Subject: Palletizing robot for our packing lines

We build packing lines for animal feed, fertilizer and boxed food. Most of our customers still stack pallets by hand, and we want to sell them a four-axis palletizing robot arm with each line. We expect to need about 300 a year.

The arm must carry 100 kg, gripper included, at a reach of 2.4 m from its waist axis to the middle of the gripper. The load has to stay level everywhere. At 1.4 m out, the tool flange must get from 0.3 m to 1.5 m above the floor. The waist must turn at least 140° to each side, and a quarter turn at full reach with full load may take 1.5 s. We plan on 400 picks an hour over two shifts, each returning to within ±0.5 mm.

Our grippers fit an ISO 9409-1-100-6-M8 flange. They need 16 signal wires and two 6 mm air lines at the wrist.

The robot is bolted to a concrete plinth 750 mm square and should weigh less than 600 kg. We place it with a fork-lift truck whose forks are 100 by 45 mm. The halls are dusty. The drives stand in a 380 V cabinet outside the fence, so everything has to plug in at the robot's foot.

If the power fails, the load must not sink. If the waist or an arm axis overruns at full speed with full load, its end stop must hold, and only cheap, replaceable parts may suffer.

The arm without its cabinet should cost us no more than 12,000 dollars. How and where it is made is up to you.

## Design

**What 100 kg at 2.4 m asks of the joints**

The worst static case is the arm at full stretch. The wrist pivot then lies 2.02 m ahead of the shoulder. Payload and wrist, about 121 kg, give 121 × 9.81 × 2.02 = 2,400 N m. Castings, elbow drive, links and harness bring the shoulder to about 3,510 N m. The elbow sees 121 × 9.81 × 1.07 = 1,270 N m, plus about 100 for the forearm.

At the waist, inertia decides. The payload alone is 100 × 2.40² = 576 kg m², and with the arm I estimate 900. A quarter turn in 1.5 s needs 2.8 rad/s², or about 2,500 N m.

**Keeping the load level without a fifth drive**

A motor at the wrist could hold the tool level. With the tool axis 180 mm ahead of the wrist pivot, it would have to hold 100 × 9.81 × 0.18 = 177 N m from the payload alone. That is more than the flange drive's rated 165 N m, so it means another reducer, brake, amplifier and set of cables. The price aim speaks against that. Two passive parallelograms do the job with castings and bearings: post, rear link and bell crank, then crank, upper link and wrist.

Parallelograms fold flat if they go too far. The controller therefore keeps the forearm between 20° above and 105° below level, and the lower arm between 80° ahead of upright and 42° behind it, which leaves at least 17° to the nearest flat position.

**Where the elbow motor sits**

The elbow could be driven from the turret through a push rod. That keeps some 37 kg off the elbow, worth about 350 N m at the shoulder, but adds a lever, a rod and their pivots. I put motor and reducer on the elbow and accept the 11% more at the shoulder. The shoulder needs no spring or counterweight, because its load stays within a catalogue reducer's rating.

The lower arm is 1,000 mm long and the forearm 1,070. The shoulder and elbow motors face one side of the robot and the links run on the other.

**Four drives**

| Axis | Motor and ratio | Rated / peak | Needed |
|---|---|---|---|
| Waist | 14 N m × 127.5 | 1,500 / 4,500 N m | 2,500 to accelerate |
| Shoulder | 17.2 N m × 261 | 3,720 / 9,300 N m | 3,510 held |
| Elbow | 14 N m × 155 | 1,600 / 4,000 N m | 1,370 held |
| Flange | 2.4 N m × 81 | 165 / 490 N m | gripper's inertia |

The reducers are cycloidal, with their own main bearings. Waist and elbow share one motor type to save cost. Each motor has a brake: the shoulder's holds 20 × 261 = 5,220 N m and the elbow's 16 × 155 = 2,480, one turn less than the reducer's ratio because the motor rides on the output.

A waist motor on the axis would block the way for the cables. It stands 114 mm aside instead and drives a 90-tooth gear on a hollow reducer through a 24-tooth pinion. The gears come before the 34:1 reducer, so their 0.2 mm of backlash shrinks to 0.2 / 90 / 34 × 2,401 = 0.16 mm at the tool.

**Iron below, aluminium above**

At 300 a year, sand patterns pay where large permanent moulds would not. Base, turret and link post are ductile iron, which takes the blows of the stops. The rear link is grey iron. The elbow's stop can push it with 36 kN, and its bow lies up to 86 mm beside that force. The 3,100 N m of bending make about 90 MPa of tension at the pockets' ends, so the drawing must call for grade 250, which leaves a factor of two. Lower arm, forearm, crank, upper link and wrist are A356. A forearm in iron with the same walls would weigh about 38 kg more and add some 520 N m at the shoulder, where only 210 are left.

Casting asks for 1.5° of draft, 3 mm of stock on milled faces and openings for the cores. The lower arm is a box with 15 mm walls and the forearm one with 10 mm walls, 25 mm under its stops.

Pins and trunnions are turned from 42CrMo4, covers and caps from C45. The waist gears are hobbed and case-hardened. Brackets are laser-cut mild steel. The four link eyes and the wrist all use the same tapered roller bearing, 32006, ten in all. The overhung crank has two 32010 back to back.

**Stops that give way first**

At full speed, load and reach the waist carries 0.5 × 900 × 2.27² = 2.3 kJ. A dog under the turret meets a mild-steel cup on the base at 161°. The cup bears the drive's peak, 4,500 / 0.201 = 22 kN. In an overrun it should fold at about 82 kN over 26 mm, which takes 2.1 kJ, and the brake takes 0.3. That spares only 0.1 kJ, on an estimated inertia and without the motor's rotor, so the cup needs a longer stroke. One M6 screw renews it.

The shoulder has a polyurethane buffer at each end. The elbow has two on a lug of the forearm. The upper one bears on the link's eye at the crank's front pin, since the crank keeps its attitude, so it acts at 21° above level however the shoulder stands. With the lower arm fully back, the rear parallelogram keeps a lever of only 320 × sin 20.5° = 112 mm. The elbow's peak of 4,000 N m then puts 36 kN into the rear link. That load sizes post, link and crank, and is why this buffer is soft and 60 mm high.

It is also why the crank's rear half is cast full, for 0.4 kg more. With pockets, their worst corner would see an estimated 164 MPa, where the alloy yields at 165. The link pushes 57.5 mm beside the crank's middle and bends the section next to the rear pin, 83 by 52 mm, with 36,000 × 57.5 × cos 20.5° = 1,940,000 N mm. That makes 1,940,000 × 6 / (83 × 52²) = 52 MPa. The pull along the crank adds 8 and the bending in the crank's own plane 11, and with the twist it comes to about 78 MPa. That leaves a factor of two for notches and flaws in the casting.

**Cables, air and dust**

Power, encoder signals, 16 user cores and two air lines plug in at the base's rear. The harness lies in a slack loop on the floor plate and rises through a fixed tube in the waist. Each cable has over a metre free there, so it twists by about 150° a metre at most. The loop over the elbow is 1,550 mm long; the furthest pose takes 1,480. Lip seals and O-rings close the grease rooms against dust. Connector plate and floor plate lie on gaskets of 3 mm sponge rubber, squeezed to half, because steel on cast iron would leave gaps. The encoders' back-up cell is changed from outside the base.

**Assembly and service**

The cable tube is pressed into the base. The turret gets its waist reducer on the bench, is lowered on and is screwed down from inside the base. Shoulder, lower arm, elbow, forearm and wrist follow. Then come post, links and crank, and last the harness and the floor plate. Motors come off from outside. The stop dog slides out forwards with the turret in place. Milled 4 mm slots on each axis take a blade that sets its zero.

**Check against the brief**

- Payload 100 kg: not yet shown. The shoulder runs at 94% of its reducer's rating at full stretch, on estimated masses; the moving parts must be weighed. How far the load may sit off the tool axis depends on the flange reducer's bearings and is to be tested.
- Reach 2.4 m: met, 200 + 2,021 + 180 = 2,401 mm. With a forearm of 1,060 mm it would be 9 mm short.
- Level load: met by the linkage within the controller's limits.
- Flange from 0.3 to 1.5 m high at 1.4 m out: met; at 0.3 m the forearm hangs 60° of its 105° below level, and the flange reaches 1.73 m.
- Waist 140° each way: met, 160°.
- Quarter turn in 1.5 s: met by calculation, at 120°/s of the 130 available.
- 400 picks an hour: to be tested. Two quarter turns take 3 s of the 9 s cycle. The life of reducers, bearings and castings over two shifts has yet to be worked out.
- ±0.5 mm: to be tested.
- Gripper flange, 16 wires and two air lines: met.
- Plinth 750 mm square: the foot fits, at 626 mm square. The anchors stand only 90 mm from the plinth's edge, so their hold in the concrete is to be tested.
- Under 600 kg: met by estimate, 510 kg.
- Forks 100 by 45 mm: met; the tunnels are 124 by 66.
- Dust: to be tested. Grease rooms and pivot bearings have seals, and the connector plate and the floor plate have gaskets. The floor plate's bears on less than 4 mm at the two corners of the connector box. The test must show whether it seals there, and how much dust still falls in through the cable tube.
- Plugs at the foot: met.
- No sinking without power: met; the brakes exceed both static loads.
- Overrun of one axis: to be tested. The waist's cup first needs its longer stroke; then the forces of cup and buffers need a drop test.
- Overrun of shoulder and elbow together: not asked for, but a weak spot. I estimate up to 41 kN in the linkage, more than lug, post and crank bearings bear unharmed, so they must be inspected after such a crash. The crank itself would see 78 × 41 / 36 = 89 MPa and is inspected with them. This stays open: lug, post and bearings must be made stronger, unless the buyer agrees to the inspection.
- 12,000 dollars: not costed; drives, castings and assembly still need quotes. Passive levelling, the shared motor, the repeated pivots and sand castings serve it.

One more weak spot remains. The flange axis has no mechanical stop and relies on the controller. An overrun could tear the gripper's wires and hoses, so a stop has to be designed for it.

design.py (build123d, millimetres) builds the pieces and their assembly, and ends with product, the parts list, where each made piece names the folder of its shop programs. Its other words: bodies: what moves as one, the first standing still; joins: how the copies of a body hold; joints: a tree, each at 0 in the pose drawn; stops: copies that meet at the end of a range; loops: pins that close a linkage; couples: gears, screws, belts and cables; cables: drawn only; order: each copy with the way it comes from, and how far; show: about six seconds of the product at work; stands: false if it is held, hung or bolted down; mounted: what a wall, door or bench holds; yearly: how many are made in a year; spec: the ratings, loads, sizes and flows of such a product; drives: what moves each axis; tools: tool points with their payload. Part 1 of 4:

FILE: design.py
"""Four-axis palletizing robot, 100 kg at 2.4 m, with its third drive on the elbow and two levelling parallelograms.

The arm points to -x and the motors to -y. Each link is drawn about its own joint, X along it, and keeps the robot's y.
"""

import math
from functools import cache
from typing import NamedTuple

from build123d import *


def polar(radius, angle, centre=(0, 0)):
    return (centre[0] + radius * math.cos(math.radians(angle)), centre[1] + radius * math.sin(math.radians(angle)))


# ---------------------------------------------------------------- axes, as (x, z)
SHOULDER = (-200, 470)
LOWER_ARM, FOREARM = 1000, 1070
LEAN, PITCH = 40.5, 11
FOLD = 90 - LEAN + PITCH
LEAN_RANGE, FOLD_RANGE, PITCH_RANGE = (-80, 42), (35, 155), (-105, 20)  # the controller's limits; the last one couples shoulder and elbow
REAR_LEVER = polar(320, 27.5)  # shoulder to post pin, and elbow to the crank's rear pin
FRONT_LEVER = polar(315, 143)  # elbow to the crank's front pin, and wrist pivot to horn pin
ELBOW = polar(LOWER_ARM, 90 - LEAN, SHOULDER)
WRIST = polar(FOREARM, 180 - PITCH, ELBOW)
POST_PIN = (SHOULDER[0] + REAR_LEVER[0], SHOULDER[1] + REAR_LEVER[1])
TOOL_X, TOOL_Y = -180, 16  # the tool axis, from the wrist pivot
PAYLOAD = 100

# ---------------------------------------------------------------- foundry and threads
DRAFT, POCKET_DRAFT, STOCK = 1.5, 6, 3
LEAD = 0.8  # lead-in of seats and spigots
THREAD_PITCH = {3: 0.5, 4: 0.7, 5: 0.8, 6: 1, 8: 1.25, 10: 1.5, 12: 1.75, 20: 1.5}
CLEARANCE = {3: 3.4, 4: 4.5, 5: 5.5, 6: 6.6, 8: 9, 10: 11, 12: 13.5}
HEAD = {3: 5.5, 4: 7, 5: 8.5, 6: 10, 8: 13, 10: 16, 12: 18}
SUNK_HEAD = {4: 9, 5: 11.2}
PLAY = 0.04  # off a spigot's diameter
TIGHT = 0.01  # a bearing's journal, k5, or its seat, K7
SNUG = 0.015  # off a motor's or reducer's h7 spigot and on its H7 seat, which keeps an input gear within 0.03 of its reducer's axis
PRESS = 0.03  # interference of the cups in the crank's hub
ZERO_SLOT = 4  # a blade that enters both slots of an axis sets its zero
PLAQUE_DEEP = 2  # the oval fields beside the axes


class Motor(NamedTuple):
    flange: float
    thick: float
    length: float
    spigot: float
    pilot: float
    circle: float
    screw: int
    shaft: float
    out: float
    key: int
    brake: float


class Reducer(NamedTuple):
    flange: float  # the case's flange, its thickness and its screws
    thick: float
    circle: float
    count: int
    screw: int
    barrel: float
    carrier: float  # the carrier's pilot and its screws
    carrier_circle: float
    carrier_screw: int
    ratio: float
    pinion: float = 0  # pitch circle of the input gear


class Pivot(NamedTuple):
    bore: float  # tapered roller bearing
    race: float
    wide: float
    land: float  # lip seal
    seal: float
    seal_wide: float
    cover: float  # ring cover and its six screws
    circle: float
    screw: int
    eye: float  # length of the eye that holds two bearings
    shoulder: float  # bore of what bears on a cup; it clears the cage
    rib: float = 0  # between the cups of a pair that stands back to back


# ---------------------------------------------------------------- bought drives
MOTOR_13 = Motor(130, 14, 242, 110, 6, 145, 8, 22, 58, 6, 96)  # waist and elbow
MOTOR_2 = MOTOR_13._replace(length=270, brake=110)
MOTOR_4 = Motor(80, 9, 150, 70, 3, 90, 5, 19, 35, 6, 59)
REDUCER_1 = Reducer(350, 39, 316, 16, 12, 284, 250, 190, 12, 34)
REDUCER_2 = Reducer(295, 22, 276, 24, 10, 253, 222, 180, 12, 261, 20)  # size 380N with 52 pins, behind a spur stage of 16 to 80 teeth
REDUCER_3 = Reducer(238, 22, 220, 16, 8, 202, 180, 160, 10, 156, 25)  # size 160N
REDUCER_4 = Reducer(128, 13, 114, 12, 5, 94, 70, 48, 8, 81, 18)
SLEEVE, SLEEVE_SEAL, SEAL_WIDE = 40, 62, 8  # input sleeves of shoulder and elbow
SLEEVE_4, SLEEVE_SEAL_4, SEAL_WIDE_4 = 30, 42, 7
SLEEVE_SCREW_SEAT = 32  # beyond the motor shaft's end

# ---------------------------------------------------------------- pivots
LINK = Pivot(30, 55, 17, 40, 50, 7, 80, 68, 4, 47, 48)  # 32006 bearings face to face, loaded in their own plane
HUB = Pivot(50, 80, 20, 60, 75, 8, 115, 99, 5, 60, 72, 8)  # 32010 back to back: load centres 44 apart take the links' 200 N m of tilt with 4.5 kN
CONE_SHOULDER, CAGE_ROOM = 36, 3  # what bears on the small end of a 32006 cone
COVER_THICK, SHIM = 5, 0.5  # each shim is chosen at assembly; they set the preloads and fill the wrist's fork
BOSS_D, BOSS_NEAR, BOSS_FAR = 82, 66, 122  # the pin bosses of post and horn
EYE_NEAR = BOSS_FAR + COVER_THICK + 1
EYE_FAR = EYE_NEAR + LINK.eye
CRANK_NEAR = EYE_FAR + COVER_THICK + 1
CRANK_FAR, HUB_FAR = CRANK_NEAR + BOSS_FAR - BOSS_NEAR, CRANK_NEAR + HUB.eye
CAP_D, CAP_THICK, CAP_PILOT, CAP_CIRCLE, CAP_INNER = 78, 7, 2, 61, 28
END_CIRCLE, HUB_END_CIRCLE = 20, 30

# ---------------------------------------------------------------- base
FOOT_THICK, BASE_TOP, BASE_WALL = 25, 178, 13
FOOT_CORNER, FOOT_EDGE, BASE_SIDE, BASE_REAR = 236, 313, 308, 297
ANCHOR, ANCHOR_D, ANCHOR_FACE = (285, 220), 18, 32
FLOOR_DOWEL, JACK = 254, 238
CONE_FOOT, CONE_TOP = 270, 178
WING_FOOT = [(-260, -131), (-163, -305), (163, -305), (260, -131)]
WING_TOP = [(-140, -135), (-50, -296), (50, -296), (140, -135)]
WING_ROOF = 0.22  # fall of the wings' roof
FORK_Y, FORK_Z, FORK_SIZE = 223, 102, (124, 66)  # the fork-lift windows
BOX_X, BOX_HALF = 258, 136
PANEL_Z, PANEL_SIZE, PANEL_THICK, PANEL_WINDOW = 102, (262, 144), 4, (228, 110)
GASKET = 1.5  # 3 mm sponge under the connector plate and the floor plate, squeezed to half
CARRIER_1_Z, WEB_1_Z, JACK_CIRCLE = 140, 120, 226
TUBE_D, TUBE_BORE, TUBE_TOP = 60, 52, 322
BUSH_BORE, BUSH_LONG, BUSH_LIP = 48, 20, 6  # rounded liners in both mouths of the tube
BASE_EARTH, BASE_CLIPS = (126, 14, WEB_1_Z - STOCK), [(100, -106, WEB_1_Z - STOCK), (124, -24, WEB_1_Z - STOCK)]
BASE_ROOF = 30  # round the reducer and under the stop block
# At 161 degrees a dog under the turret's nose meets a steel cup on the stop block. The cup bears the drive's peak, 22 kN, unharmed. In an overrun it folds at 82 kN over 26 mm:
# 2.1 kJ, and with the brake's 0.3 the 2.3 kJ of full speed, load and reach. Dog, screws and block stay below yield, and one screw renews the cup.
STOP_R, STOP_ANGLE, STOP_Z = 201, 15, 200  # the cups' mouths
CRUSH_D, CRUSH_LONG, CRUSH_WALL = 34, 40, 3
STOP_BLOCK, STOP_BLOCK_HIGH = (179, 239), 40  # its flanks, along the radius through a cup's mouth
PAN_D, PAN_THICK, PAN_Z, PAN_CIRCLE = 548, 2, 6, 524  # the floor plate that carries the slack loop, in a rebate of the sole
CHANNEL_R, CHANNEL_SIZE, CHANNEL_SPAN = 196, (32, 8), (17, 29)  # the troughs beside the stop block: width and depth, and their angles
DRAIN_XY, DRAIN_D, DRAIN_X, DRAIN_Z = polar(115, 150), 8, -198, 130  # the waist's grease leaves under the reducer
CELL_HOLDER, CELL_THREAD, CELL_SIZE = (204, BOX_HALF + 1.3, 124), 20, (14.5, 50.5)  # an AA cell behind a screw cap in the box's far side
WAIST_ZERO_Y = -208

# ---------------------------------------------------------------- turret
TURRET_Z, TURRET_FLOOR = 221, 257
BOWL_X, BOWL_R, BOWL_WALL, BOWL_TOP, BOWL_FALL = 8, 200, 10, 352, 0.18  # it is drafted from its foot
KEEL = [(TURRET_Z + STOCK, -216, -193, 100), (255, -232, -193, 100), (300, -272, -191, 105), (355, -312, -186, 105), (420, -338, -170, 100)]  # z, front, near side, corner
CHEEK_R, RIM_R, CHEEK_NEAR, CHEEK_FAR, DISH_R, DISH_Y = 153, 143, -85, 19, 132, -51
SCOOP = [(CHEEK_NEAR, 470), (-104, 410), (-142, 362), (-186, 338)]  # the rim's sweep under the motor, as (y, z)
DECK, DECK_Z = [(-190, -180), (-62, -182), (-104, -160, 40), (-138, -100), (-190, -100)], 328  # joins the scoop to the bowl's rim
MOTOR_2_Y, CASE_2_Y = -115, -14
MODULE, PINION_TEETH, GEAR_TEETH, GEAR_Z, GEAR_WIDE = 2, 24, 90, 270, 20
MOTOR_1_XY, PINION_TURN = polar(MODULE * (PINION_TEETH + GEAR_TEETH) / 2, -80), 2.5
MOTOR_1_Z = 324
HUMP_R, HUMP_TOP, NECK_R, NECK_TOP = 112, 307, 56, 319
SADDLE = [(-226, 250), (-324, 385), (-54, 440), (-102, 330, 30), (-74, HUMP_TOP - 2), (-74, 250)]  # carries the cheek down to the floor and the gear room's wall
GEAR_ROOM, GEAR_BEARING, GEAR_BEARING_Z, TUBE_SEAL = 198, (80, 100, 10), 294, 75  # 6816
TUBE_SEAL_Z, GEAR_CIRCLE, GEAR_PILOT, GEAR_BORE, BACKLASH = 305.5, 124, 90, 66, 0.1
PEDESTAL_X, PEDESTAL_Y, PEDESTAL_TOP = (48, 168), (82, 162), 445
PEDESTAL_WINDOW, PEDESTAL_CORBEL = (110, 381, 58, 80, 9), 286  # below that height its outer corner slopes in to the bowl
PEDESTAL_POCKET, PEDESTAL_POCKET_Y = (108, 294, 58, 62, 9), 110  # cores out its foot from the far side
DOG_PEG, DOG_Z = (36, 26), 184
DOG_FLANGE, DOG_THICK, DOG_SCREW_Y = 104, 24, 36  # it lies in a seat that is open to the front, and slides out there
NOSE, NOSE_TOP = [(-220, 0), (-217, 64), (-196, 90), (-100, 90), (-60, 0)], 290  # backs that seat on the far side
# A degree beyond each end of the shoulder's range, a lug on the hub meets a buffer of 95 Shore A polyurethane on an anvil under the hub. Squeezed by half, over 8 degrees and with 36 MPa on the lug,
# it takes 1.1 kJ, as much as full speed, load and reach and the fall bring without the brake; backward they bring 0.4 kJ and 5 degrees. Only then would the castings meet
BUFFER_SIZE, BUFFER_GRIP, BUFFER_PITCH = (60, 46, 48), 8, 32
FRONT_BUFFER_Y, REAR_BUFFER_Y = 128, 97  # the rear one's lug passes beside the rear link
BUFFER_PLACES = [(163, 170, 104, FRONT_BUFFER_Y), (52, -184, 42, REAR_BUFFER_Y)]  # the way that each looks; how far its foot lies to the left of the shoulder's axis, and behind it
ANVIL_BACK = 22
BOWL_CLIP = (128, -72, HUMP_TOP)
TURRET_PLAQUE = (-5, 256, 70, 28)
PLUG_RADIUS = 90
TURRET_JACKS = (0, 112.5, 247.5, 315)  # jacking holes between the reducer's screws

# ---------------------------------------------------------------- post
POST_FOOT = 12
POST_SCREWS = [(157, 93), *[(59 + 24.5 * k, 151) for k in range(5)]]  # the far row stands in the rear link's plane
POST_DOWELS, DOWEL_LONG = [(59, 93), (104, 93)], 30  # under the boss, where no driver reaches

# ---------------------------------------------------------------- lower arm
# x, near and far face, rear face and its crease, front crease and face
ARM_ROWS = [(20, 30, 164, -126, -40, 104, 132), (110, 33, 178, -104, 14, 140, 172), (200, 36, 180, -58, 36, 153, 191), (285, 40, 173, -32, 42, 157, 197),
            (370, 44, 166, -25, 42, 154, 188), (460, 47, 160, -33, 35, 145, 167), (570, 47, 155, -45, 20, 133, 150), (690, 47, 151, -57, 3, 121, 137),
            (800, 47, 148, -74, -12, 110, 125), (900, 47, 147, -103, -25, 104, 119), (990, 47, 147, -121, -35, 102, 118)]
ARM_PARTING, ARM_WALL = 104, 15
BEAD_WIDE, BEAD_THICK = 18, 25  # inside, round the window and the core opening
ARM_HUB_R, ARM_HUB_NEAR, ARM_HUB_FAR = 151, 22, 186
STOP_LUG_R, STOP_LUG_Y = 186, 2
FRONT_LUG = [(-44, 112), (-24, 212, 10), (38, 212, 14), (100, 156), (70, 100)]
FRONT_LUG_Y, FRONT_LUG_POCKET = (ARM_PARTING - 6, 172), [(-14, 146), (-6, 194), (31, 194), (70, 158), (60, 136)]  # the pocket lies in its far face
REAR_LUG_ANGLE, REAR_LUG_R, REAR_LUG_SPAN = 276.5, 210, (7, 36)  # its face is radial; the angles that it spans at its tip and its root
HUB_LID_D, HUB_LID_THICK, HUB_MOUTH, HUB_COVER_CIRCLE = 244, 6, 212, 229
CARRIER_2_Y, WEB_2_Y = 90, 112
HEAD_R, HEAD_NEAR, HEAD_FAR, CASE_3_Y = 126, 70, 150, 102
ARM_STEP = [(500, 175), (590, 128), (660, 72), (778, -42), (800, -150)]  # the relief that the folded forearm lies in
ARM_WINDOW = (493, 72, 92, 66, 22, -5)  # x, z, length, height, corner, turn
ARM_POCKET, ARM_POCKET_DEEP = (836, 85, 62, 54, 6), 20  # in the relief, under the folded forearm
ARM_PRINT = (770, 32, 100, 40, 19, 0)  # a core opening on the far side
ARM_CLAMPS = [((250, 184, 94), 0), ((450, 170, 68), -8), ((650, 162, 58), 15)]  # the pads that carry the trunk loom along the far side, and its heading on each
HUB_CLAMP_TURN = 38
ARM_PLAQUES, ARM_PLAQUE = [(228, 37, 88), (797, HEAD_NEAR, 12)], (35, 82)
HUB_JACK_CIRCLE, HEAD_PLUG_CIRCLE = 70, 150  # jacking holes behind the carrier, and the elbow's grease ports
STUB_FLANGE, STUB_THICK, STUB_CIRCLE, STUB_PILOT = 108, 14, 86, 60

# ---------------------------------------------------------------- forearm
# x, underside and its crease, top crease and top
FORE_ROWS = [(-1060, -37, -24, 27, 37), (-930, -48, -27, 38, 47), (-780, -56, -27, 49, 58), (-620, -62, -29, 61, 70), (-460, -69, -38, 75, 84),
             (-320, -79, -55, 88, 97), (-200, -93, -77, 99, 108), (-100, -110, -99, 108, 116), (-5, -123, -112, 115, 123)]
FORE_NEAR, FORE_FAR, FORE_WALL = -35, 67, 10
ROOT_R, ROOT_NEAR, ROOT_STEP, ROOT_LUG_Y = 126, -15, -104, 52
MOTOR_3_Y, CARRIER_3_Y, ROOT_SCREW_Y = -28, 28, 8
ROOT_POCKET = (80, 29, 74)  # radius, width, length
FORE_WINDOW = (-695, 18, 46, 46)
FORE_PRINTS = [(-194, 54, 56, 50, 24), (-931, 4, 60, 30, 12)]  # core openings on the far side
# The elbow's stops are two polyurethane buffers on a lug of the forearm's far face. Wherever the shoulder stands, the upper one meets the link's eye on the crank's front pin
# before the front parallelogram can fold flat. The lower one meets the lower arm's front face as the elbow closes
STOP_PITCH, STOP_FOLD = PITCH_RANGE[1] + 1, FOLD_RANGE[0] - 1
UPPER_BUFFER_D, UPPER_BUFFER_HIGH, UPPER_BUFFER_WAY = 50, 60, 65  # long and soft, to spare the crank's bearings and the rear link
LOWER_BUFFER_SIZE = (60, 36, 40)
LANDING, LANDING_Y, LANDING_WAY = (-235, 128.3), 95, 83.8  # where it meets the lower arm, from that arm's head, and the way that the face looks there
ELBOW_LUG = [(-284, 80, 14), (-364, 72, 14), (-402, -35, 14), (-351, -35, 14), (-319, -21.5, 6)]  # from the rear end of the lower buffer's seat round to its front end
ELBOW_LUG_STEP, ELBOW_LUG_FAR, ELBOW_LUG_FILLET = 116, 180, 6  # beyond the step, only the upper buffer's ledge runs on under the link
LUG_WALL, LUG_WALL_END = 25, (-400, -460)  # the far wall is thicker from the root to beyond the lug, and tapers out there

# ---------------------------------------------------------------- links and crank
BOW, REAR_WIDE, REAR_THICK, REAR_POCKET = 86, 76, 35, (52, 11)
REAR_POCKETS = [(0.1, 0.415), (0.585, 0.9)]  # along the bow
UPPER_WIDE, UPPER_THICK, UPPER_POCKET, UPPER_PITCH = 44, 24, (152, 26, 7), 181
GRIP_FLAT = (18, 84)  # flats on the upper link's eyes for the vises
REAR_FIXTURE = (0.11, 0.4, 0.6, 0.89)  # plugged holes along the bow that hold it on the mill
CRANK_THICK = 52  # the elbow's upper stop bears on the crank
CRANK_HUB, CRANK_POCKET = 124, 12
CRANK_WINDOW = [(150, 101, 3), (-135, 128, 5), (0, 58, 25)]
GUIDE_AT, GUIDE_TURN = (-132, 240, 168), 75  # the pad of the ring that the elbow's loop slides through, and the loop's heading there

# ---------------------------------------------------------------- wrist
CUP_R, CUP_BORE, CUP_TOP, CUP_BOTTOM = 88, 154, 44, -32
FORK_GAP, FORK_HALF, FORK_R = 58, 95, 41  # from the tool plane
NOSE_R, CASE_4_Z, MOTOR_4_Z, CARRIER_4_Z = 68, -83, 12, -86
NOSE_FLANGE, NOSE_NECK = 12, 105
HORN_NEAR, HORN_FAR = 80, 110
STRUT_POCKET, STRUT_LUG = (-136, 105, 124, 26, 8, -43), [(-122, 114), (-104, 122), (-62, 82), (-62, 58)]  # in the horn's rear strut, and on its edge
WRIST_PLAQUE = (-64, -2, 36, 20)
NOSE_PORTS = [(TOOL_X + NOSE_R + 3, TOOL_Y + y, -48) for y in (-11, 11)]  # grease ports
TRUNNION_D, TRUNNION_THICK, TRUNNION_PILOT, TRUNNION_CIRCLE = 84, 8, 44, 68
FLANGE_D, FLANGE_Z, FLANGE_THICK, FLANGE_CIRCLE, FLANGE_PILOT = 125, -110, 13, 100, 63  # ISO 9409-1-100-6-M8

# ---------------------------------------------------------------- harness brackets
SHEET, BEND_R, LEG, LEG_HOLE = 4, 4, 32, 24
CLIP_SCREW_PITCH, CLIP_OFFSET, CLIP_WIDE, CLIP_BAND = 24, 22, 13, 2.5
CLAMP_SIZE, CLAMP_PITCH, CLAMP_COVER = (59, 30, 42), 40, 3  # DIN 3015-1, group 4
GUIDE_BORE, GUIDE_D, GUIDE_WIDE, GUIDE_PITCH, GUIDE_FOOT = 38, 62, 34, 76, 8
TRUNK_D, LOOP_D, BRANCH_D, PAIR_D = 26, 30, 22, 18  # sleeved looms; the loop over the elbow is wrapped, and so is a motor's pair of leads
POWER_D, SIGNAL_D, USER_D, AIR_D, EARTH_D = 12, 6, 9, 6, 4
# x, y and diameter in the waist's tube: the trunk, the waist's two leads and the shoulder's two
TUBE_WAYS = [(0, 10, TRUNK_D), (8, -15, POWER_D), (19, -3, SIGNAL_D), (-8, -15, POWER_D), (-19, -3, SIGNAL_D)]
LEADS_D, LEADS_IN_CLIP = 24, [(6, 0), (0, 8.5), (-6, 0), (0, -8.5)]  # those four leads share their clips
SLACK_R, SLACK_LANES = 92, (10, -16, -6.5, -36, -26)  # the loop in which all five lie side by side on the floor plate
SHELF_Z, SHELF_Y = 290, 168
SHELF_HOLES, GUARD_HOLES = (135, 148), [(152, 352), (152, 402)]  # along y, and as (x, z)
ELBOW_BRACKET_SCREWS = [(-212, FORE_NEAR, 60), (-188, FORE_NEAR, 64)]
ELBOW_CLIPS = [((-250, 96), -62), ((-182, 139), 180), ((-182, 153), 180)]  # each clip's screw, and the way to its ring; the loop's two can't turn
ROOT_CLIP = (-57, ROOT_NEAR, 92)
FORE_BRACKET, WRIST_CLIP_BRACKET, WRIST_SHELF = (-931, -18), (-118, 2), (-192, -22)

# ---------------------------------------------------------------- connector plate, as (y, z) from its middle
POWER_SOCKET, SIGNAL_SOCKET = ((-76, 0), 117), ((-6, 2), 84)  # heavy-duty sizes 16B and 6B: place and length
USER_SOCKET, AIR_PORTS = (56, 30), [(96, 42), (96, 15)]
USER_THREAD, AIR_THREAD = 16, 14
USER_BODY, DUST_CAP, DUST_CAP_AT, STRAP = 19, 20, (-23, 42), 1.5  # the cap hangs beside the wrist's socket
EARTH_STUD, LUG_LONG = (-41, 44), 18
BOARD_AT, BOARD_SIZE, BOARD_THICK, BOARD_CORNER, STANDOFF = (64, -28), (88, 50), 1.6, 2, 12
BOARD_HOLES = [(x * (BOARD_SIZE[0] / 2 - 4.5), y * (BOARD_SIZE[1] / 2 - 4.5)) for x in (-1, 1) for y in (-1, 1)]
BOARD_INLET, BOARD_OUTLETS = (-28, 10), [(x, -17) for x in (-21, -7, 7, 21)]
SOCKET_PITCH = 2.5  # JST XH: the outlets have two ways; the cell's inlet has three and uses the outer ones, so its plug fits no outlet


# ================================================================ drawing aids
WAYS = {"+X": (1, 0, 0), "-X": (-1, 0, 0), "+Y": (0, 1, 0), "-Y": (0, -1, 0), "+Z": (0, 0, 1), "-Z": (0, 0, -1)}
CUT, KEEP = Mode.SUBTRACT, Mode.INTERSECT


def facing(way, at=(0, 0, 0), turn=0):
    """The place at a point whose Z looks that way; a slanted way is given as a vector."""
    normal = Vector(WAYS.get(way, way))
    across = Vector(0, 1, 0) if abs(normal.X) > 0.5 else Vector(1, 0, 0)
    return Plane(at, across - normal * across.dot(normal), normal).location * Rot(0, 0, turn)


def side(y):
    """The place at y whose sketches read as (x, z)."""
    return facing("-Y", (0, y, 0))


def xz(point, y):
    return (point[0], y, point[1])


def ring(way, at, circle, count, start=0):
    return [tuple((facing(way, at) * Pos(*polar(circle / 2, start + 360 * k / count))).position) for k in range(count)]


def outline(points, radius=0):
    """A polygon; a corner's third number is its own radius."""
    if sum(a[0] * b[1] - a[1] * b[0] for a, b in zip(points, [*points[1:], points[0]])) < 0:
        points = points[::-1]
    radii = [p[2] if len(p) > 2 else radius for p in points]
    with BuildSketch() as sketch:
        Polygon(*[p[:2] for p in points], align=None)
        for point, r in zip(points, radii):
            if r:
                fillet(sketch.vertices().sort_by_distance((*point[:2], 0))[0], r)
    return sketch.face()


def disc(d, at=(0, 0)):
    with BuildSketch() as sketch, Locations(at):
        Circle(d / 2)
    return sketch.face()


def oblong(x, y, length, height, radius, turn=0):
    with BuildSketch() as sketch, Locations((x, y)):
        RectangleRounded(length, height, radius, rotation=turn)
    return sketch.face()


def oval(x, y, length, height):
    with BuildSketch() as sketch, Locations((x, y)):
        SlotOverall(max(length, height), min(length, height), rotation=90 * (height > length))
    return sketch.face()


def band(line, wide):
    """A strip with round ends along an arc."""
    with BuildSketch() as sketch:
        SlotArc(line, wide)
    return sketch.face() if sketch.face().normal_at().Z > 0 else -sketch.face()


def prism(place, face, height, taper=0, edge=0):
    """A face raised along the place's Z, with draft and a rounded top edge."""
    with BuildPart() as part:
        extrude(face, amount=height, taper=taper)
        if edge:
            fillet(part.faces().sort_by(Axis.Z)[-1].edges(), edge)
    return place * part.solid()


def rising(face, start, end, taper=DRAFT, edge=0):
    """A face drawn as (x, z), raised from one y to another; it narrows on its way."""
    solid = prism(Location(), face, abs(end - start), taper, edge)
    return side(start) * (solid if end < start else solid.mirror(Plane.XY))


def slab(face, near, far, parting, edge=0):
    """A face drawn as (x, z), drafted from the parting to both sides."""
    with BuildPart() as part:
        add([rising(face, parting, y, DRAFT, edge) for y in (near, far)])
    return part.solid()


def spun(profile):
    """A profile of (diameter, z) turned about Z."""
    with BuildPart() as part:
        with BuildSketch(Plane.XZ):
            add(outline([(p[0] / 2, *p[1:]) for p in profile]))
        revolve(axis=Axis.Z)
    return part.solid()


def rod(d, z0, z1, bore=0):
    return spun([(bore, z0), (d, z0), (d, z1), (bore, z1)])


def block(x, y, z):
    return Solid.make_box(x[1] - x[0], y[1] - y[0], z[1] - z[0], Plane((x[0], y[0], z[0])))


def lofted(sections, ruled=False):
    with BuildPart() as part:
        loft(sections, ruled=ruled)
    return part.solid()


# ================================================================ machined features; each is cut from the side that its way looks to
class Seat(NamedTuple):
    """A round seat, depth below its mouth; stock is the cast metal above the mouth, cored the hole that is there already."""
    name: str
    way: str
    at: tuple
    d: float
    depth: float
    cored: float = 0
    stock: float = 0
    lead: float = LEAD

    def solids(self):
        r = self.lead * bool(self.depth)
        wall = [(self.d, -r), (self.d + 2 * r, 0), (self.d + 2 * r, self.stock + 0.01)] if r else [(self.d, self.stock + 0.01)]
        return [facing(self.way, self.at) * spun([(0, -self.depth), (self.d, -self.depth), *wall, (0, self.stock + 0.01)])]


def pad(name, way, at, d, cored=0, stock=STOCK):
    """A round face."""
    return Seat(name, way, at, d, 0, cored, stock)


class Flat(NamedTuple):
    """An oblong face."""
    name: str
    way: str
    at: tuple
    size: tuple
    radius: float = 11
    stock: float = STOCK
    turn: float = 0

    def solids(self):
        return [prism(facing(self.way, self.at, self.turn), oblong(0, 0, *self.size, self.radius), self.stock + 0.01)]


class Slot(NamedTuple):
    """One straight cut of an end mill."""
    name: str
    way: str
    at: tuple
    size: tuple
    depth: float
    stock: float = 1
    turn: float = 0

    def solids(self):
        return [prism(facing(self.way, self.at, self.turn) * Pos(0, 0, -self.depth), oval(0, 0, *self.size), self.depth + self.stock)]


class Holes(NamedTuple):
    """Drilled holes, d to the depth; they may be tapped, reamed, counterbored (diameter, depth) or countersunk."""
    name: str
    way: str
    points: list
    d: float
    depth: float
    tap: int = 0
    thread: float = 0
    ream: bool = False
    bore: tuple = ()
    sink: float = 0
    flat: bool = False
    above: float = 0

    def solids(self):
        wall = [(0, -self.depth - (0 if self.flat else self.d / 2 * math.tan(math.radians(20)))), (self.d, -self.depth)]
        mouth = self.tap or self.d
        if self.tap:
            wall += [(self.d, -self.thread), (self.tap, -self.thread)]
        if self.bore:
            wall += [(mouth, -self.bore[1]), (self.bore[0], -self.bore[1])]
            mouth = self.bore[0]
        if self.sink:
            wall += [(mouth, (mouth - self.sink) / 2), (self.sink, 0)]
            mouth = self.sink
        tool = spun([*wall, (mouth, self.above + 0.01), (0, self.above + 0.01)])
        return [facing(self.way, point) * tool for point in self.points]


def tapped(name, way, points, size, thread):
    return Holes(name, way, points, round(size - THREAD_PITCH[size] + 0.01, 1), thread + 2 * THREAD_PITCH[size], size, thread)


def tapped_through(name, way, points, size, thick):
    hole = tapped(name, way, points, size, thick + 2 * THREAD_PITCH[size] + 0.5)
    return hole._replace(depth=hole.thread + 0.5)


def through(name, way, points, size, depth, **more):
    return Holes(name, way, points, CLEARANCE[size], depth + 1, **more)


def machine(cuts):
    for cut in cuts:
        add(cut.solids(), mode=CUT)


def motor_screws(motor, way, at, turn=0):
    return ring(way, at, motor.circle, 4, 45 + turn)


def cover_screws(pivot, way, at):
    return ring(way, at, pivot.circle, 6)


def eye_cuts(pivot, centre, near, far):
    """Both faces, the bearing bore and the cover screws of an eye."""
    hole = (pivot.shoulder if pivot.rib else pivot.race) - 2 * STOCK
    cuts = []
    for way, y in (("+Y", far), ("-Y", near)):
        if pivot.rib:
            bore = Seat("cup seat", way, xz(centre, y), pivot.race - PRESS, (pivot.eye - pivot.rib) / 2, hole)
        else:
            bore = Seat("bearing bore", way, xz(centre, y), pivot.race, far - near + 1 if way == "+Y" else LEAD, hole if way == "+Y" else pivot.race)
        cuts += [pad("eye face", way, xz(centre, y), pivot.cover + 14, hole), bore, tapped("cover screws", way, cover_screws(pivot, way, xz(centre, y)), pivot.screw, 2.5 * pivot.screw)]
    if pivot.rib:
        cuts.append(Seat("datum bore in the rib", "+Y", xz(centre, (near + far + pivot.rib) / 2), pivot.shoulder, pivot.rib + 1, hole, lead=0))
    return cuts


def boss_cuts(centre, way, outer, inner):
    """Both faces, the pin bore and the cap screws of a pin boss; the cap lies on the way's side."""
    back, hole = {"+Y": "-Y", "-Y": "+Y"}[way], LINK.land - 2 * STOCK
    return [pad("cap face", way, xz(centre, outer), BOSS_D + 8, hole), Seat("pin bore", way, xz(centre, outer), LINK.land, abs(outer - inner) + STOCK + 1, hole),
            tapped("cap screws", way, ring(way, xz(centre, outer), CAP_CIRCLE, 6, 30), 5, 12), pad("inner boss face", back, xz(centre, inner), BOSS_D + 8, hole)]


def cored_eye(centre, d, near, far, parting):
    """The cast hole that is bored to d."""
    hole = disc(d - 2 * STOCK, centre)
    return [rising(hole, y, parting) for y in (near - STOCK, far + STOCK)]


# ================================================================ base
CARRIER_1_SCREWS = ring("-Z", (0, 0, WEB_1_Z), REDUCER_1.carrier_circle, 12, 15)
ANCHORS = [(sx * x, sy * y, FOOT_THICK) for x, y in (ANCHOR, ANCHOR[::-1]) for sx in (-1, 1) for sy in (-1, 1)]
PAN_SCREWS = ring("-Z", (0, 0, PAN_Z + GASKET), PAN_CIRCLE, 8)


def by_stop_block(along, behind, hand=1):
    """A point along the radius through a cup's mouth, and so far behind the mouth."""
    return polar(behind, hand * (STOP_ANGLE - 90), polar(along, hand * STOP_ANGLE))


CRUSH_SEATS = [((*polar(1, hand * (STOP_ANGLE + 90)), 0), (*by_stop_block(STOP_R, CRUSH_LONG, hand), STOP_Z)) for hand in (-1, 1)]
DRAIN_PLUG = (DRAIN_X, DRAIN_XY[1], DRAIN_Z)
PANEL_HOLES = [(y * (PANEL_SIZE[0] / 2 - 9), z * (PANEL_SIZE[1] / 2 - 8)) for y in (-1, 0, 1) for z in (-1, 1)]
PANEL_SCREWS = [(BOX_X, y, PANEL_Z + z) for y, z in PANEL_HOLES]
BASE_CUTS = [
    Flat("sole", "-Z", (0, 0, 0), (2 * FOOT_EDGE + 50, 2 * FOOT_EDGE + 50), 41),
    Seat("rebate for the floor plate", "-Z", (0, 0, 0), PAN_D + 4, PAN_Z + GASKET, 2 * (BOX_X - 2 * BASE_WALL), lead=0),
    tapped("floor plate screws", "-Z", PAN_SCREWS, 5, 12),
    Holes("seats of the carrier screws", "-Z", CARRIER_1_SCREWS, 22, 0, flat=True, above=STOCK),
    Seat("carrier seat", "+Z", (0, 0, CARRIER_1_Z + 6), REDUCER_1.carrier + SNUG, 6, TUBE_D - 2 * STOCK),
    Seat("cable tube seat", "+Z", (0, 0, CARRIER_1_Z), TUBE_D, CARRIER_1_Z - WEB_1_Z - 2, TUBE_D - 2 * STOCK),
    through("carrier screws", "+Z", [(x, y, CARRIER_1_Z) for x, y, _ in CARRIER_1_SCREWS], 12, CARRIER_1_Z - WEB_1_Z),
    Holes("anchor holes", "-Z", [(x, y, 0) for x, y, _ in ANCHORS], ANCHOR_D, FOOT_THICK + 1),
    Holes("floor dowels", "-Z", ring("-Z", (0, 0, 0), FLOOR_DOWEL * math.sqrt(8), 4, 45), 12, FOOT_THICK + 2, ream=True),
    Holes("seats of the anchor nuts", "+Z", ANCHORS, ANCHOR_FACE, 1.5, flat=True),
    Holes("grease way", "+Z", [(*DRAIN_XY, CARRIER_1_Z)], DRAIN_D, CARRIER_1_Z - DRAIN_Z + 6),
    *[Slot("flank of the stop block", "+Z", (*by_stop_block(sum(STOP_BLOCK) / 2, CRUSH_LONG - 10, hand), BASE_TOP + STOP_BLOCK_HIGH), (84, 20), STOP_BLOCK_HIGH + 1, turn=hand * STOP_ANGLE) for hand in (-1, 1)],
    Slot("zero slot", "+Z", (0, WAIST_ZERO_Y, BASE_TOP - 4), (ZERO_SLOT, 24), 9)]
BASE_JIG = [
    tapped_through("levelling screws", "+Z", ring("+Z", (0, 0, FOOT_THICK), JACK * math.sqrt(8), 4, 45), 8, FOOT_THICK + STOCK),
    tapped_through("jacking holes", "+Z", ring("+Z", (0, 0, CARRIER_1_Z + STOCK), JACK_CIRCLE, 6), 10, CARRIER_1_Z - WEB_1_Z + 2 * STOCK),
    tapped("connector plate screws", "+X", PANEL_SCREWS, 5, 11),
    tapped("earth screw", "-Z", [BASE_EARTH], 5, 12),
    tapped("clip screws", "-Z", BASE_CLIPS, 4, 10),
    tapped("grease outlet", "-X", [DRAIN_PLUG], 12, 20)._replace(depth=round(DRAIN_XY[0] - DRAIN_X) - 1, above=4),
    tapped_through("cell holder", "+Y", [CELL_HOLDER], CELL_THREAD, BASE_WALL + 2),
    *[tapped("crush cup screw", way, [at], 6, 9)._replace(above=STOCK) for way, at in CRUSH_SEATS]]


def base_cone(inset=0):
    with BuildPart() as part:
        add(spun([(0, -STOCK), (2 * (CONE_FOOT - inset), -STOCK), (2 * (CONE_FOOT - inset) - 2, FOOT_THICK), (2 * (CONE_TOP - inset), BASE_TOP), (0, BASE_TOP)]))
        add(block((BOX_X - inset - 2, CONE_FOOT), (-CONE_TOP, CONE_TOP), (-STOCK, BASE_TOP)), mode=CUT)
    return part.solid()


def wing(inset=0):
    """The fork-lift wing on the near side, or the room in it."""
    foot, top = (outline([(x - math.copysign(1.4 * inset, x), y + (inset if y < -200 else -inset)) for x, y in points], 5) for points in (WING_FOOT, WING_TOP))
    with BuildPart() as part:
        add(lofted([Pos(0, 0, FOOT_THICK - 1) * foot, Pos(0, 0, BASE_TOP) * top], True))
        add(spun([(0, 0), (700, 0), (700, BASE_TOP - 1 - inset - WING_ROOF * (350 - CONE_TOP)), (2 * CONE_TOP - 8, BASE_TOP - 1 - inset), (0, BASE_TOP - 1 - inset)]), mode=KEEP)
        if inset:
            add(prism(Pos(0, 0, -STOCK), foot, FOOT_THICK + STOCK - 1))
    return part.solid()


def fork_way(wall=0):
    """The near fork's straight way through wing and cone, or the wall beside it, which rises into the roof."""
    return prism(facing("+X", (-FOOT_EDGE, -FORK_Y, FORK_Z)), oblong(0, 2 * wall, FORK_SIZE[0] + 2 * wall, FORK_SIZE[1] + 6 * wall, 14 + wall), 2 * FOOT_EDGE)


@cache
def base_body():
    half = [(-FOOT_EDGE, -180, 12), (-FOOT_EDGE, -FOOT_CORNER, 20), (-FOOT_CORNER, -FOOT_EDGE, 20), (-186, -FOOT_EDGE, 20), (-165, -BASE_SIDE, 20), (165, -BASE_SIDE, 20),
            (186, -FOOT_EDGE, 20), (FOOT_CORNER, -FOOT_EDGE, 20), (FOOT_EDGE, -FOOT_CORNER, 20), (FOOT_EDGE, -180, 12), (BASE_REAR, -152, 20)]
    front = [(-256, 128, 14), (-302, 0, 300), (-256, -128, 14)]
    with BuildPart() as part:
        add(prism(Pos(0, 0, -STOCK), outline([*half, *[(x, -y, r) for x, y, r in half[::-1]], *front]), FOOT_THICK + STOCK, DRAFT, 2))
        add(base_cone())
        add([wing(), wing().mirror(Plane.XZ)])
        box = [outline([(100, -y), (BOX_X, -y), (BOX_X, y), (100, y)], 4) for y in (BOX_HALF + 3, BOX_HALF)]
        add(lofted([Pos(0, 0, FOOT_THICK - 1) * box[0], Pos(0, 0, BASE_TOP) * box[1]], True))
        add(spun([(0, CARRIER_1_Z + STOCK), (REDUCER_1.carrier - 8, CARRIER_1_Z + STOCK), (REDUCER_1.carrier - 6, CARRIER_1_Z + 6), (REDUCER_1.barrel + 6, CARRIER_1_Z + 6, 4),
                  (REDUCER_1.barrel + 10, BASE_TOP), (0, BASE_TOP)]), mode=CUT)
        add(prism(Pos(0, 0, BASE_TOP), outline([by_stop_block(along, CRUSH_LONG - STOCK, hand) for hand in (-1, 1) for along in STOP_BLOCK[::hand]], 4), STOP_BLOCK_HIGH, DRAFT, 2))
        channel = prism(facing("-Z", (0, 0, BASE_TOP)), band(Edge.make_circle(CHANNEL_R, Plane.XY, *CHANNEL_SPAN), CHANNEL_SIZE[0]), CHANNEL_SIZE[1], POCKET_DRAFT, 3)
        add([channel, channel.mirror(Plane.XZ)], mode=CUT)
    return part.part


@cache
def base_rooms():
    """The hollow under the cone and the connector box, and the two fork-lift tunnels."""
    inner, ceiling = BOX_HALF - BASE_WALL, BASE_TOP - BASE_ROOF
    with BuildPart() as middle:
        add(base_cone(1.2 * BASE_WALL))
        add(spun([(0, WEB_1_Z - STOCK), (REDUCER_1.barrel + 32, WEB_1_Z - STOCK, 8), (REDUCER_1.barrel + 40, ceiling), (500, ceiling), (500, BASE_TOP), (0, BASE_TOP)]), mode=CUT)
        add(prism(Pos(0, 0, -STOCK), outline([(170, -inner), (BOX_X - BASE_WALL - 2, -inner), (BOX_X - BASE_WALL - 2, inner), (170, inner)], 6), ceiling + STOCK))
        add(prism(facing("+X", (BOX_X - 30, 0, PANEL_Z)), oblong(0, 0, *PANEL_WINDOW, 8), 30))
        add(rod(TUBE_D - 2 * STOCK, WEB_1_Z - 10, CARRIER_1_Z + STOCK))
        add([fork_way(BASE_WALL), fork_way(BASE_WALL).mirror(Plane.XZ)], mode=CUT)
        add(prism(facing("+X", (-CONE_FOOT, DRAIN_XY[1], DRAIN_Z + 14)), oblong(0, 0, 26, 50, 10), CONE_FOOT + DRAIN_XY[0]), mode=CUT)  # the rib that the grease outlet is drilled in
    with BuildPart() as hollow:
        add(wing(BASE_WALL))
        add(base_cone(), mode=CUT)
    with BuildPart() as tunnel:
        add(fork_way())
        add(wing(), mode=KEEP)
        add(hollow.part)
    return [middle.solid(), tunnel.solid(), tunnel.solid().mirror(Plane.XZ)]


@cache
def make_base():
    with BuildPart() as part:
        add(base_body())
        add(base_rooms(), mode=CUT)
        machine(BASE_CUTS + BASE_JIG)
    return part.part


# ================================================================ turret
CASE_1_SCREWS = ring("-Z", (0, 0, TURRET_Z), REDUCER_1.circle, REDUCER_1.count, 11.25)
CASE_2_SCREWS = ring("+Y", xz(SHOULDER, CASE_2_Y), REDUCER_2.circle, REDUCER_2.count, 7.5)
MOTOR_1_AT, MOTOR_2_AT = (*MOTOR_1_XY, MOTOR_1_Z), xz(SHOULDER, MOTOR_2_Y)
CHEEK_PLUGS = ring("-Y", xz(SHOULDER, DISH_Y), 2 * PLUG_RADIUS, 2, 90)
DOG_AT = (-STOP_R, 0, TURRET_Z + STOCK + DOG_THICK)
DOG_SCREWS = [(-STOP_R, y, DOG_AT[2]) for y in (-DOG_SCREW_Y, DOG_SCREW_Y)]
BUFFER_SEATS = [(xz(polar(1, way), 0), xz(polar(-behind, way, polar(left, way + 90, SHOULDER)), y)) for way, left, behind, y in BUFFER_PLACES]
PEDESTAL_REAR, PEDESTAL_FAR = xz(polar(1, DRAFT), 0), (0, *polar(1, DRAFT))  # the ways that its drafted faces look


def pedestal_draft(z):
    return (PEDESTAL_TOP - z) * math.tan(math.radians(DRAFT))


SHELF = facing(PEDESTAL_REAR, (PEDESTAL_X[1] + pedestal_draft(SHELF_Z), SHELF_Y, SHELF_Z))
GUARD = facing(PEDESTAL_FAR, (0, PEDESTAL_Y[1], PEDESTAL_TOP)) * Rot(180, 0, 0) * Pos(0, -PEDESTAL_TOP)
SHELF_SCREWS = [tuple((SHELF * Pos(y - SHELF_Y, LEG_HOLE)).position) for y in SHELF_HOLES]
GUARD_SCREWS = [tuple((GUARD * Pos(at)).position) for at in GUARD_HOLES]
HUMP_PLUGS = [(*polar(80, angle), HUMP_TOP) for angle in (5, 50)]

TURRET_CUTS = [
    pad("reducer face", "-Z", (0, 0, TURRET_Z), REDUCER_1.flange + 12, REDUCER_1.barrel - 2 * STOCK),
    Seat("waist reducer seat", "-Z", (0, 0, TURRET_Z), REDUCER_1.barrel + SNUG, 16, REDUCER_1.barrel - 20),
    Seat("gear bearing seat", "-Z", (0, 0, GEAR_BEARING_Z), GEAR_BEARING[1] - TIGHT, GEAR_BEARING[2], TUBE_D + 4),
    Seat("relief for the inner ring", "-Z", (0, 0, GEAR_BEARING_Z + GEAR_BEARING[2]), GEAR_BEARING[1] - 8, 1.5, TUBE_D + 4, lead=0),
    Seat("tube seal seat", "-Z", (0, 0, TUBE_SEAL_Z), TUBE_SEAL, SEAL_WIDE, TUBE_D + 4),
    tapped("waist reducer screws", "-Z", CASE_1_SCREWS, 12, 25),
    Flat("stop dog seat", "-Z", (DOG_AT[0] - 14, 0, DOG_AT[2]), (DOG_PEG[0] + 28.4, DOG_FLANGE + 0.3), stock=DOG_THICK),
    tapped("stop dog screws", "-Z", DOG_SCREWS, 12, 26),
    Flat("waist motor pad", "+Z", MOTOR_1_AT, (MOTOR_13.flange + 2,) * 2, 18),
    Seat("waist motor seat", "+Z", MOTOR_1_AT, MOTOR_13.spigot + SNUG, MOTOR_13.pilot + 1, 60),
    tapped("waist motor screws", "+Z", motor_screws(MOTOR_13, "+Z", MOTOR_1_AT), 8, 18),
    tapped("waist grease plugs", "+Z", HUMP_PLUGS, 10, 16),
    Flat("post seat", "+Z", (sum(PEDESTAL_X) / 2, sum(PEDESTAL_Y) / 2, PEDESTAL_TOP), (140, 100)),
    tapped("post screws", "+Z", [(*p, PEDESTAL_TOP) for p in POST_SCREWS], 8, 16),
    Holes("post dowels", "+Z", [(*p, PEDESTAL_TOP) for p in POST_DOWELS], 7.98, 12, ream=True),
    Slot("waist zero slot", "-Z", (0, 4 - BOWL_R, TURRET_Z + STOCK), (ZERO_SLOT, 18), 12),
    Slot("shoulder zero slot", "+Z", (SHOULDER[0], -8, SHOULDER[1] + CHEEK_R), (ZERO_SLOT, 22), 2),
    Flat("shoulder motor pad", "-Y", MOTOR_2_AT, (MOTOR_2.flange + 20,) * 2),
    Seat("shoulder motor seat", "-Y", MOTOR_2_AT, MOTOR_2.spigot + SNUG, MOTOR_2.pilot + 2, SLEEVE + 10),
    Seat("shoulder seal seat", "-Y", xz(SHOULDER, MOTOR_2_Y + MOTOR_2.pilot + 2), SLEEVE_SEAL, 12, SLEEVE + 10),
    tapped("shoulder motor screws", "-Y", motor_screws(MOTOR_2, "-Y", MOTOR_2_AT), 8, 18),
    tapped("shoulder grease plugs", "-Y", CHEEK_PLUGS, 10, 16),
    Seat("room for the reducer's flange", "+Y", xz(SHOULDER, CHEEK_FAR), REDUCER_2.flange + 2, CHEEK_FAR - CASE_2_Y, REDUCER_2.barrel - 24),
    Seat("shoulder reducer seat", "+Y", xz(SHOULDER, CASE_2_Y), REDUCER_2.barrel + SNUG, 17, REDUCER_2.barrel - 24),
    Seat("datum bore for the motor's seat", "+Y", xz(SHOULDER, MOTOR_2_Y + 28), SLEEVE + 16, 22, SLEEVE + 10, lead=0),
    tapped("shoulder reducer screws", "+Y", CASE_2_SCREWS, 10, 21)]
TURRET_JIG = [
    tapped_through("jacking holes", "-Z", [(*polar(REDUCER_1.circle / 2, angle), TURRET_Z - STOCK) for angle in TURRET_JACKS], 10, TURRET_FLOOR - TURRET_Z + STOCK),
    tapped("shelf screws", PEDESTAL_REAR, SHELF_SCREWS, 5, 11),
    tapped("guard screws", PEDESTAL_FAR, GUARD_SCREWS, 5, 11),
    tapped("clip screw", "+Z", [BOWL_CLIP], 4, 10),
    *[tapped("buffer screws", way, ring(way, at, BUFFER_PITCH, 2), 6, 14) for way, at in BUFFER_SEATS]]


def keel(inset=0):
    """The nose that carries the cheek, or the room in it, which widens upward to the front and the near side."""
    rows = [(z, x, KEEL[3][2] + (BOWL_TOP - z) * math.tan(math.radians(DRAFT)), r) for z, x, _, r in KEEL[1:]] if inset else KEEL
    return lofted([Pos(0, 0, z + 2 * bool(inset)) * outline([(x + 1.5 * inset - 6, CHEEK_FAR - 1 - inset, 1), (x + 1.5 * inset, y + inset, r - inset), (-40, y + inset + 6, 2), (-40, CHEEK_FAR - 1 - inset, 2)])
                   for z, x, y, r in rows])


def cheek():
    """The dished drum, whose rim sweeps out under the motor."""
    with BuildPart() as part:
        add(facing("-Y", xz(SHOULDER, 0)) * spun([(0, -CHEEK_FAR), (2 * CHEEK_R + 1, -CHEEK_FAR, 2), (2 * CHEEK_R - 1, 2 - CASE_2_Y, 60), (2 * RIM_R + 1, -5 - CHEEK_NEAR), (2 * RIM_R - 4, 200), (0, 200)]))
        add(prism(Pos(0, 0, 300), outline([(-340, -104), (-225, -178), (-40, -178), (-40, -210), (-340, -210)]), 100), mode=CUT)  # it ends inside the keel's wall
    return part.solid()


def scoop_relief():
    with BuildPart() as part:
        with BuildSketch(Plane.YZ.offset(-400)):
            with BuildLine():
                Spline(SCOOP, tangents=[(0, -1), (-1, -0.35)])
                Polyline(SCOOP[-1], (-230, 325), (-230, 640), (CHEEK_NEAR, 640), SCOOP[0])
            make_face()
        extrude(amount=345)
        add(rising(outline([(-152, 300), (-152, 336), (-66, BOWL_TOP + 4), (-40, BOWL_TOP + 4), (-40, 300)]), -96, -240), mode=CUT)  # the rim rises again to the bowl's
    return part.solid()


def motor_boss():
    """The shoulder motor's pedestal in the dish, with the blend at its foot."""
    with BuildPart() as part:
        add(rising(oblong(*SHOULDER, MOTOR_2.flange + 22, MOTOR_2.flange + 22, 24), DISH_Y, MOTOR_2_Y - STOCK, 7))
        add(rising(disc(2 * DISH_R - 36, SHOULDER), DISH_Y, DISH_Y + 1, 0))
        fillet(part.faces().filter_by_position(Axis.Y, DISH_Y - 0.1, DISH_Y + 0.1)[0].inner_wires()[0].edges(), 14)
    return part.solid()


def turret_plaque():
    with BuildPart() as part:
        add(rising(oval(*TURRET_PLAQUE), -BOWL_R - 4, 10 - BOWL_R, POCKET_DRAFT))
        add(Pos(BOWL_X, 0, 0) * rod(2 * (BOWL_R + 2 - PLAQUE_DEEP), TURRET_Z, BOWL_TOP), mode=CUT)
    return part.solid()


def deck(top):
    """Its edge overhangs, as the core under it asks."""
    return prism(facing("-Z", (0, 0, top)), outline([(x, -y, *radius) for x, y, *radius in DECK]), top - DECK_Z, DRAFT)


def saddle():
    """It is drafted away from the cheek's far face, and its near face from the floor."""
    section = [(CHEEK_FAR, TURRET_Z), (DISH_Y - 20, TURRET_Z), (DISH_Y - 20, TURRET_FLOOR - 0.5), (DISH_Y - 3, TURRET_FLOOR + 1, 14), (DISH_Y + 2, SHOULDER[1]), (CHEEK_FAR, SHOULDER[1])]
    with BuildPart() as part:
        add(rising(outline(SADDLE), CHEEK_FAR - 1, DISH_Y - 19))
        add(prism(facing("+X", (-340, 0, 0)), outline(section), 300), mode=KEEP)
    return part.solid()


def bowl_room():
    """It leaves out the corner that the pedestal stands in."""
    with BuildPart() as part:
        add(Pos(BOWL_X, 0, 0) * spun([(0, TURRET_FLOOR), (2 * (BOWL_R - BOWL_WALL) - 4, TURRET_FLOOR, 8), (2 * (BOWL_R - BOWL_WALL) + 1, BOWL_TOP + 11), (0, BOWL_TOP + 11)]))
        add(prism(Pos(PEDESTAL_X[0] - 3, PEDESTAL_Y[0] - 3, TURRET_FLOOR - 1), outline([(0, 0, 12), (200, 0), (200, 200), (0, 200)]), 110, DRAFT), mode=CUT)
    return part.solid()


def pedestal():
    """The post stands on it; its window is left to the core."""
    (x0, x1), (y0, y1), foot = PEDESTAL_X, PEDESTAL_Y, TURRET_Z + STOCK
    more = pedestal_draft(foot)
    with BuildPart() as part:
        add(prism(Pos(0, 0, foot), outline([(x0 - more, y0 - more), (x1 + more, y0 - more), (x1 + more, y1 + more), (x0 - more, y1 + more)], 8 + more), PEDESTAL_TOP + STOCK - foot, DRAFT))
        add(Pos(BOWL_X, 0, 0) * spun([(0, foot), (2 * BOWL_R, foot), (2 * BOWL_R + 62, PEDESTAL_CORBEL), (2 * BOWL_R + 62, PEDESTAL_TOP + 10), (0, PEDESTAL_TOP + 10)]), mode=KEEP)
    return part.solid()


def pedestal_window():
    return rising(oblong(*PEDESTAL_WINDOW), PEDESTAL_Y[1] + 6, PEDESTAL_Y[0] - 6)


def anvil(way, at):
    """A block under the hub whose flank carries one of the shoulder's buffers."""
    foot, hand, half, y = TURRET_Z + STOCK, math.copysign(1, way[0]), BUFFER_SIZE[0] / 2 + 2, at[1]
    low, high, back = (tuple((facing(way, at) * Pos(0, hand * up * (BUFFER_SIZE[1] / 2 + 1), -behind)).position)[::2] for up, behind in ((-1, 0), (1, 0), (1, ANVIL_BACK)))
    with BuildPart() as part:
        add(rising(outline([(low[0] + 3 * hand, foot), low, high, (*back, 6), (back[0] - 32 * hand, foot)]), y - 50, y + 50, 0))
        add(prism(facing("+X", (-200, 0, 0)), outline([(y - half - 12, foot), (y + half + 4, foot), (y + half, BOWL_TOP), (y - half, BOWL_TOP)]), 200), mode=KEEP)
    return part.solid()


@cache
def turret_body():
    """The turret before its seats are cored."""
    foot, front, near, corner = KEEL[0]
    with BuildPart() as part:
        add(Pos(BOWL_X, 0, 0) * spun([(0, foot), (2 * BOWL_R + 6, foot), (2 * BOWL_R, BOWL_TOP + 10), (0, BOWL_TOP + 10)]))
        add(keel())
        add(prism(Pos(0, 0, foot), outline([(front - 11, CHEEK_FAR - 1.5), (front - 5, near - 5, corner + 2), (-20, near + 3), (-20, CHEEK_FAR - 1.5)]), 7, DRAFT, 2))  # the bead round the keel's foot
        add([bowl_room(), keel(BOWL_WALL + 2)], mode=CUT)
        add(rising(outline([(-205, 440), (-205, BOWL_TOP), (0, BOWL_TOP, 200), (230, BOWL_TOP - 230 * BOWL_FALL), (230, 440)]), 230, -230, 0), mode=CUT)
        add(rising(outline([(-230, NOSE_TOP - 6), (-110, NOSE_TOP - 6, 60), (-45, 360), (-230, 360)]), 230, CHEEK_FAR - 3, 0), mode=CUT)  # clears the lower arm's hub
        add(block((-230, -146), (CHEEK_FAR + 40, 230), (TURRET_FLOOR - 8, NOSE_TOP)), mode=CUT)  # and its front lug
        add([deck(BOWL_TOP + 4), cheek(), saddle(), pedestal(), *[anvil(*seat) for seat in BUFFER_SEATS]])
        add(prism(Pos(0, 0, foot), outline(NOSE, 8), NOSE_TOP - foot, DRAFT, 3))
        add(prism(Pos(0, 0, TURRET_FLOOR - 1), oblong(BOWL_CLIP[0] + CLIP_OFFSET / 2, BOWL_CLIP[1], 46, 20, 8), BOWL_CLIP[2] - TURRET_FLOOR + 1, DRAFT))
        add([turret_plaque(), pedestal_window(), rising(oblong(*PEDESTAL_POCKET), BOWL_R + 5, PEDESTAL_POCKET_Y, DRAFT, 6)], mode=CUT)
        add(facing("-Y", xz(SHOULDER, 0)) * spun([(0, -DISH_Y), (2 * DISH_R - 6, -DISH_Y, 14), (2 * DISH_R + 2, 201), (0, 201)]), mode=CUT)
        add(scoop_relief(), mode=CUT)
        add(motor_boss())
        add(spun([(0, TURRET_Z - STOCK), (REDUCER_1.flange + 4, TURRET_Z - STOCK), (REDUCER_1.flange + 8, foot), (2 * HUMP_R + 4, TURRET_FLOOR - 1), (2 * HUMP_R, HUMP_TOP, 8),
                  (2 * NECK_R + 4, HUMP_TOP, 4), (2 * NECK_R, NECK_TOP, 3), (0, NECK_TOP)]))
        add(prism(Pos(0, 0, TURRET_FLOOR - 1), oblong(*MOTOR_1_XY, MOTOR_13.flange + 3, MOTOR_13.flange + 3, 19), MOTOR_1_Z + STOCK - TURRET_FLOOR + 1, DRAFT))
        add(prism(Pos(0, 0, TURRET_FLOOR - 1), outline([(-46, -150), (-46, -186), (BOWL_X, -196), (50, -191), (85, -178), (85, -150)], 3), MOTOR_1_Z - 4 - TURRET_FLOOR, DRAFT))  # ties the motor's pad to the wall
        add(rising(outline([(-330, 424), (-384, 420, 3), (-384, 412, 3), (-232, 250), (-232, 300)]), CHEEK_FAR - 2, -12, DRAFT, 2))  # the wedge behind the forward buffer's stroke
    return part.part


@cache
def turret_rooms():
    """The gear room of the waist and the reducer's room in the cheek."""
    with BuildPart() as waist:
        add(spun([(0, TURRET_Z - STOCK), (REDUCER_1.barrel - 2 * STOCK, TURRET_Z - STOCK), (REDUCER_1.barrel - 2 * STOCK, TURRET_Z + 13), (REDUCER_1.barrel - 20, TURRET_Z + 13), (REDUCER_1.barrel - 22, TURRET_Z + 21, 4),
                  (GEAR_ROOM + 2, TURRET_Z + 21, 6), (GEAR_ROOM, GEAR_BEARING_Z, 3), (GEAR_BEARING[1] - 2 * STOCK, GEAR_BEARING_Z), (TUBE_D + 4, GEAR_BEARING_Z + 6), (TUBE_D + 4, NECK_TOP), (0, NECK_TOP)]))
        add(Pos(*MOTOR_1_XY, 0) * spun([(0, GEAR_Z - 16), (60, GEAR_Z - 16, 4), (60, MOTOR_1_Z + STOCK), (0, MOTOR_1_Z + STOCK)]))
    shoulder = spun([(0, MOTOR_2_Y - STOCK), (SLEEVE + 10, MOTOR_2_Y - STOCK), (SLEEVE + 12, MOTOR_2_Y + 26), (96, MOTOR_2_Y + 32, 8), (100, DISH_Y + 13, 5), (REDUCER_2.barrel - 25, DISH_Y + 13, 3),
                     (REDUCER_2.barrel - 24, CASE_2_Y - 14), (REDUCER_2.barrel - 2 * STOCK - 1, CASE_2_Y - 14), (REDUCER_2.barrel - 2 * STOCK, CASE_2_Y + STOCK),
                     (REDUCER_2.flange - 6, CASE_2_Y + STOCK), (REDUCER_2.flange - 4, CHEEK_FAR), (0, CHEEK_FAR)])
    return [waist.solid(), facing("+Y", xz(SHOULDER, 0)) * shoulder]


@cache
def make_turret():
    with BuildPart() as part:
        add(turret_body())
        add(turret_rooms(), mode=CUT)
        machine(TURRET_CUTS + TURRET_JIG)
    return part.part


# ================================================================ link post
POST_PARTING = 116
POST_CUTS = [
    Flat("sole", "-Z", (sum(PEDESTAL_X) / 2, sum(PEDESTAL_Y) / 2, PEDESTAL_TOP), (150, 110)),
    through("foot screws", "-Z", [(*p, PEDESTAL_TOP) for p in POST_SCREWS], 8, POST_FOOT + 2),
    Holes("dowels", "-Z", [(*p, PEDESTAL_TOP) for p in POST_DOWELS], 8.03, POST_FOOT + 4, ream=True),
    *boss_cuts(POST_PIN, "-Y", BOSS_NEAR, BOSS_FAR)]


@cache
def post_body():
    (x0, x1), (y0, y1), (px, pz), foot = PEDESTAL_X, PEDESTAL_Y, POST_PIN, PEDESTAL_TOP + POST_FOOT
    with BuildPart() as part:
        add(prism(Pos(0, 0, PEDESTAL_TOP - STOCK), outline([(x0, y0), (x1, y0), (x1, y1), (x0, y1)], 8), POST_FOOT + STOCK))
        add(slab(outline([(x0 + 1, foot - 3), (x1 - 1, foot - 3), (px + 46, pz + 44, 44), (px - 42, pz + 44, 42)]), 102, BOSS_FAR - 1, POST_PARTING, 2))
        add(rising(outline([(x0 + 2, foot - 3), (x1 - 2, foot - 3), (px + 62, pz - 58, 6), (px - 36, pz - 58, 6)]), POST_PARTING, 141, DRAFT, 3))  # the back, under the link's eye
        add(slab(disc(BOSS_D, POST_PIN), BOSS_NEAR - STOCK, BOSS_FAR + STOCK, POST_PARTING))
        for x, top in ((78, px - 9), (131, px + 13)):
            add(rising(outline([(x - 8, foot - 3), (x + 8, foot - 3), (top + 7, pz - 25), (top - 7, pz - 25)]), 103, y0 + 1, 3, 3))
        add(rising(outline([(90, foot + 16, 4), (114, foot + 16, 4), (px + 3, pz - 44, 3.5)]), 101, 116, 3), mode=CUT)
    return part.part
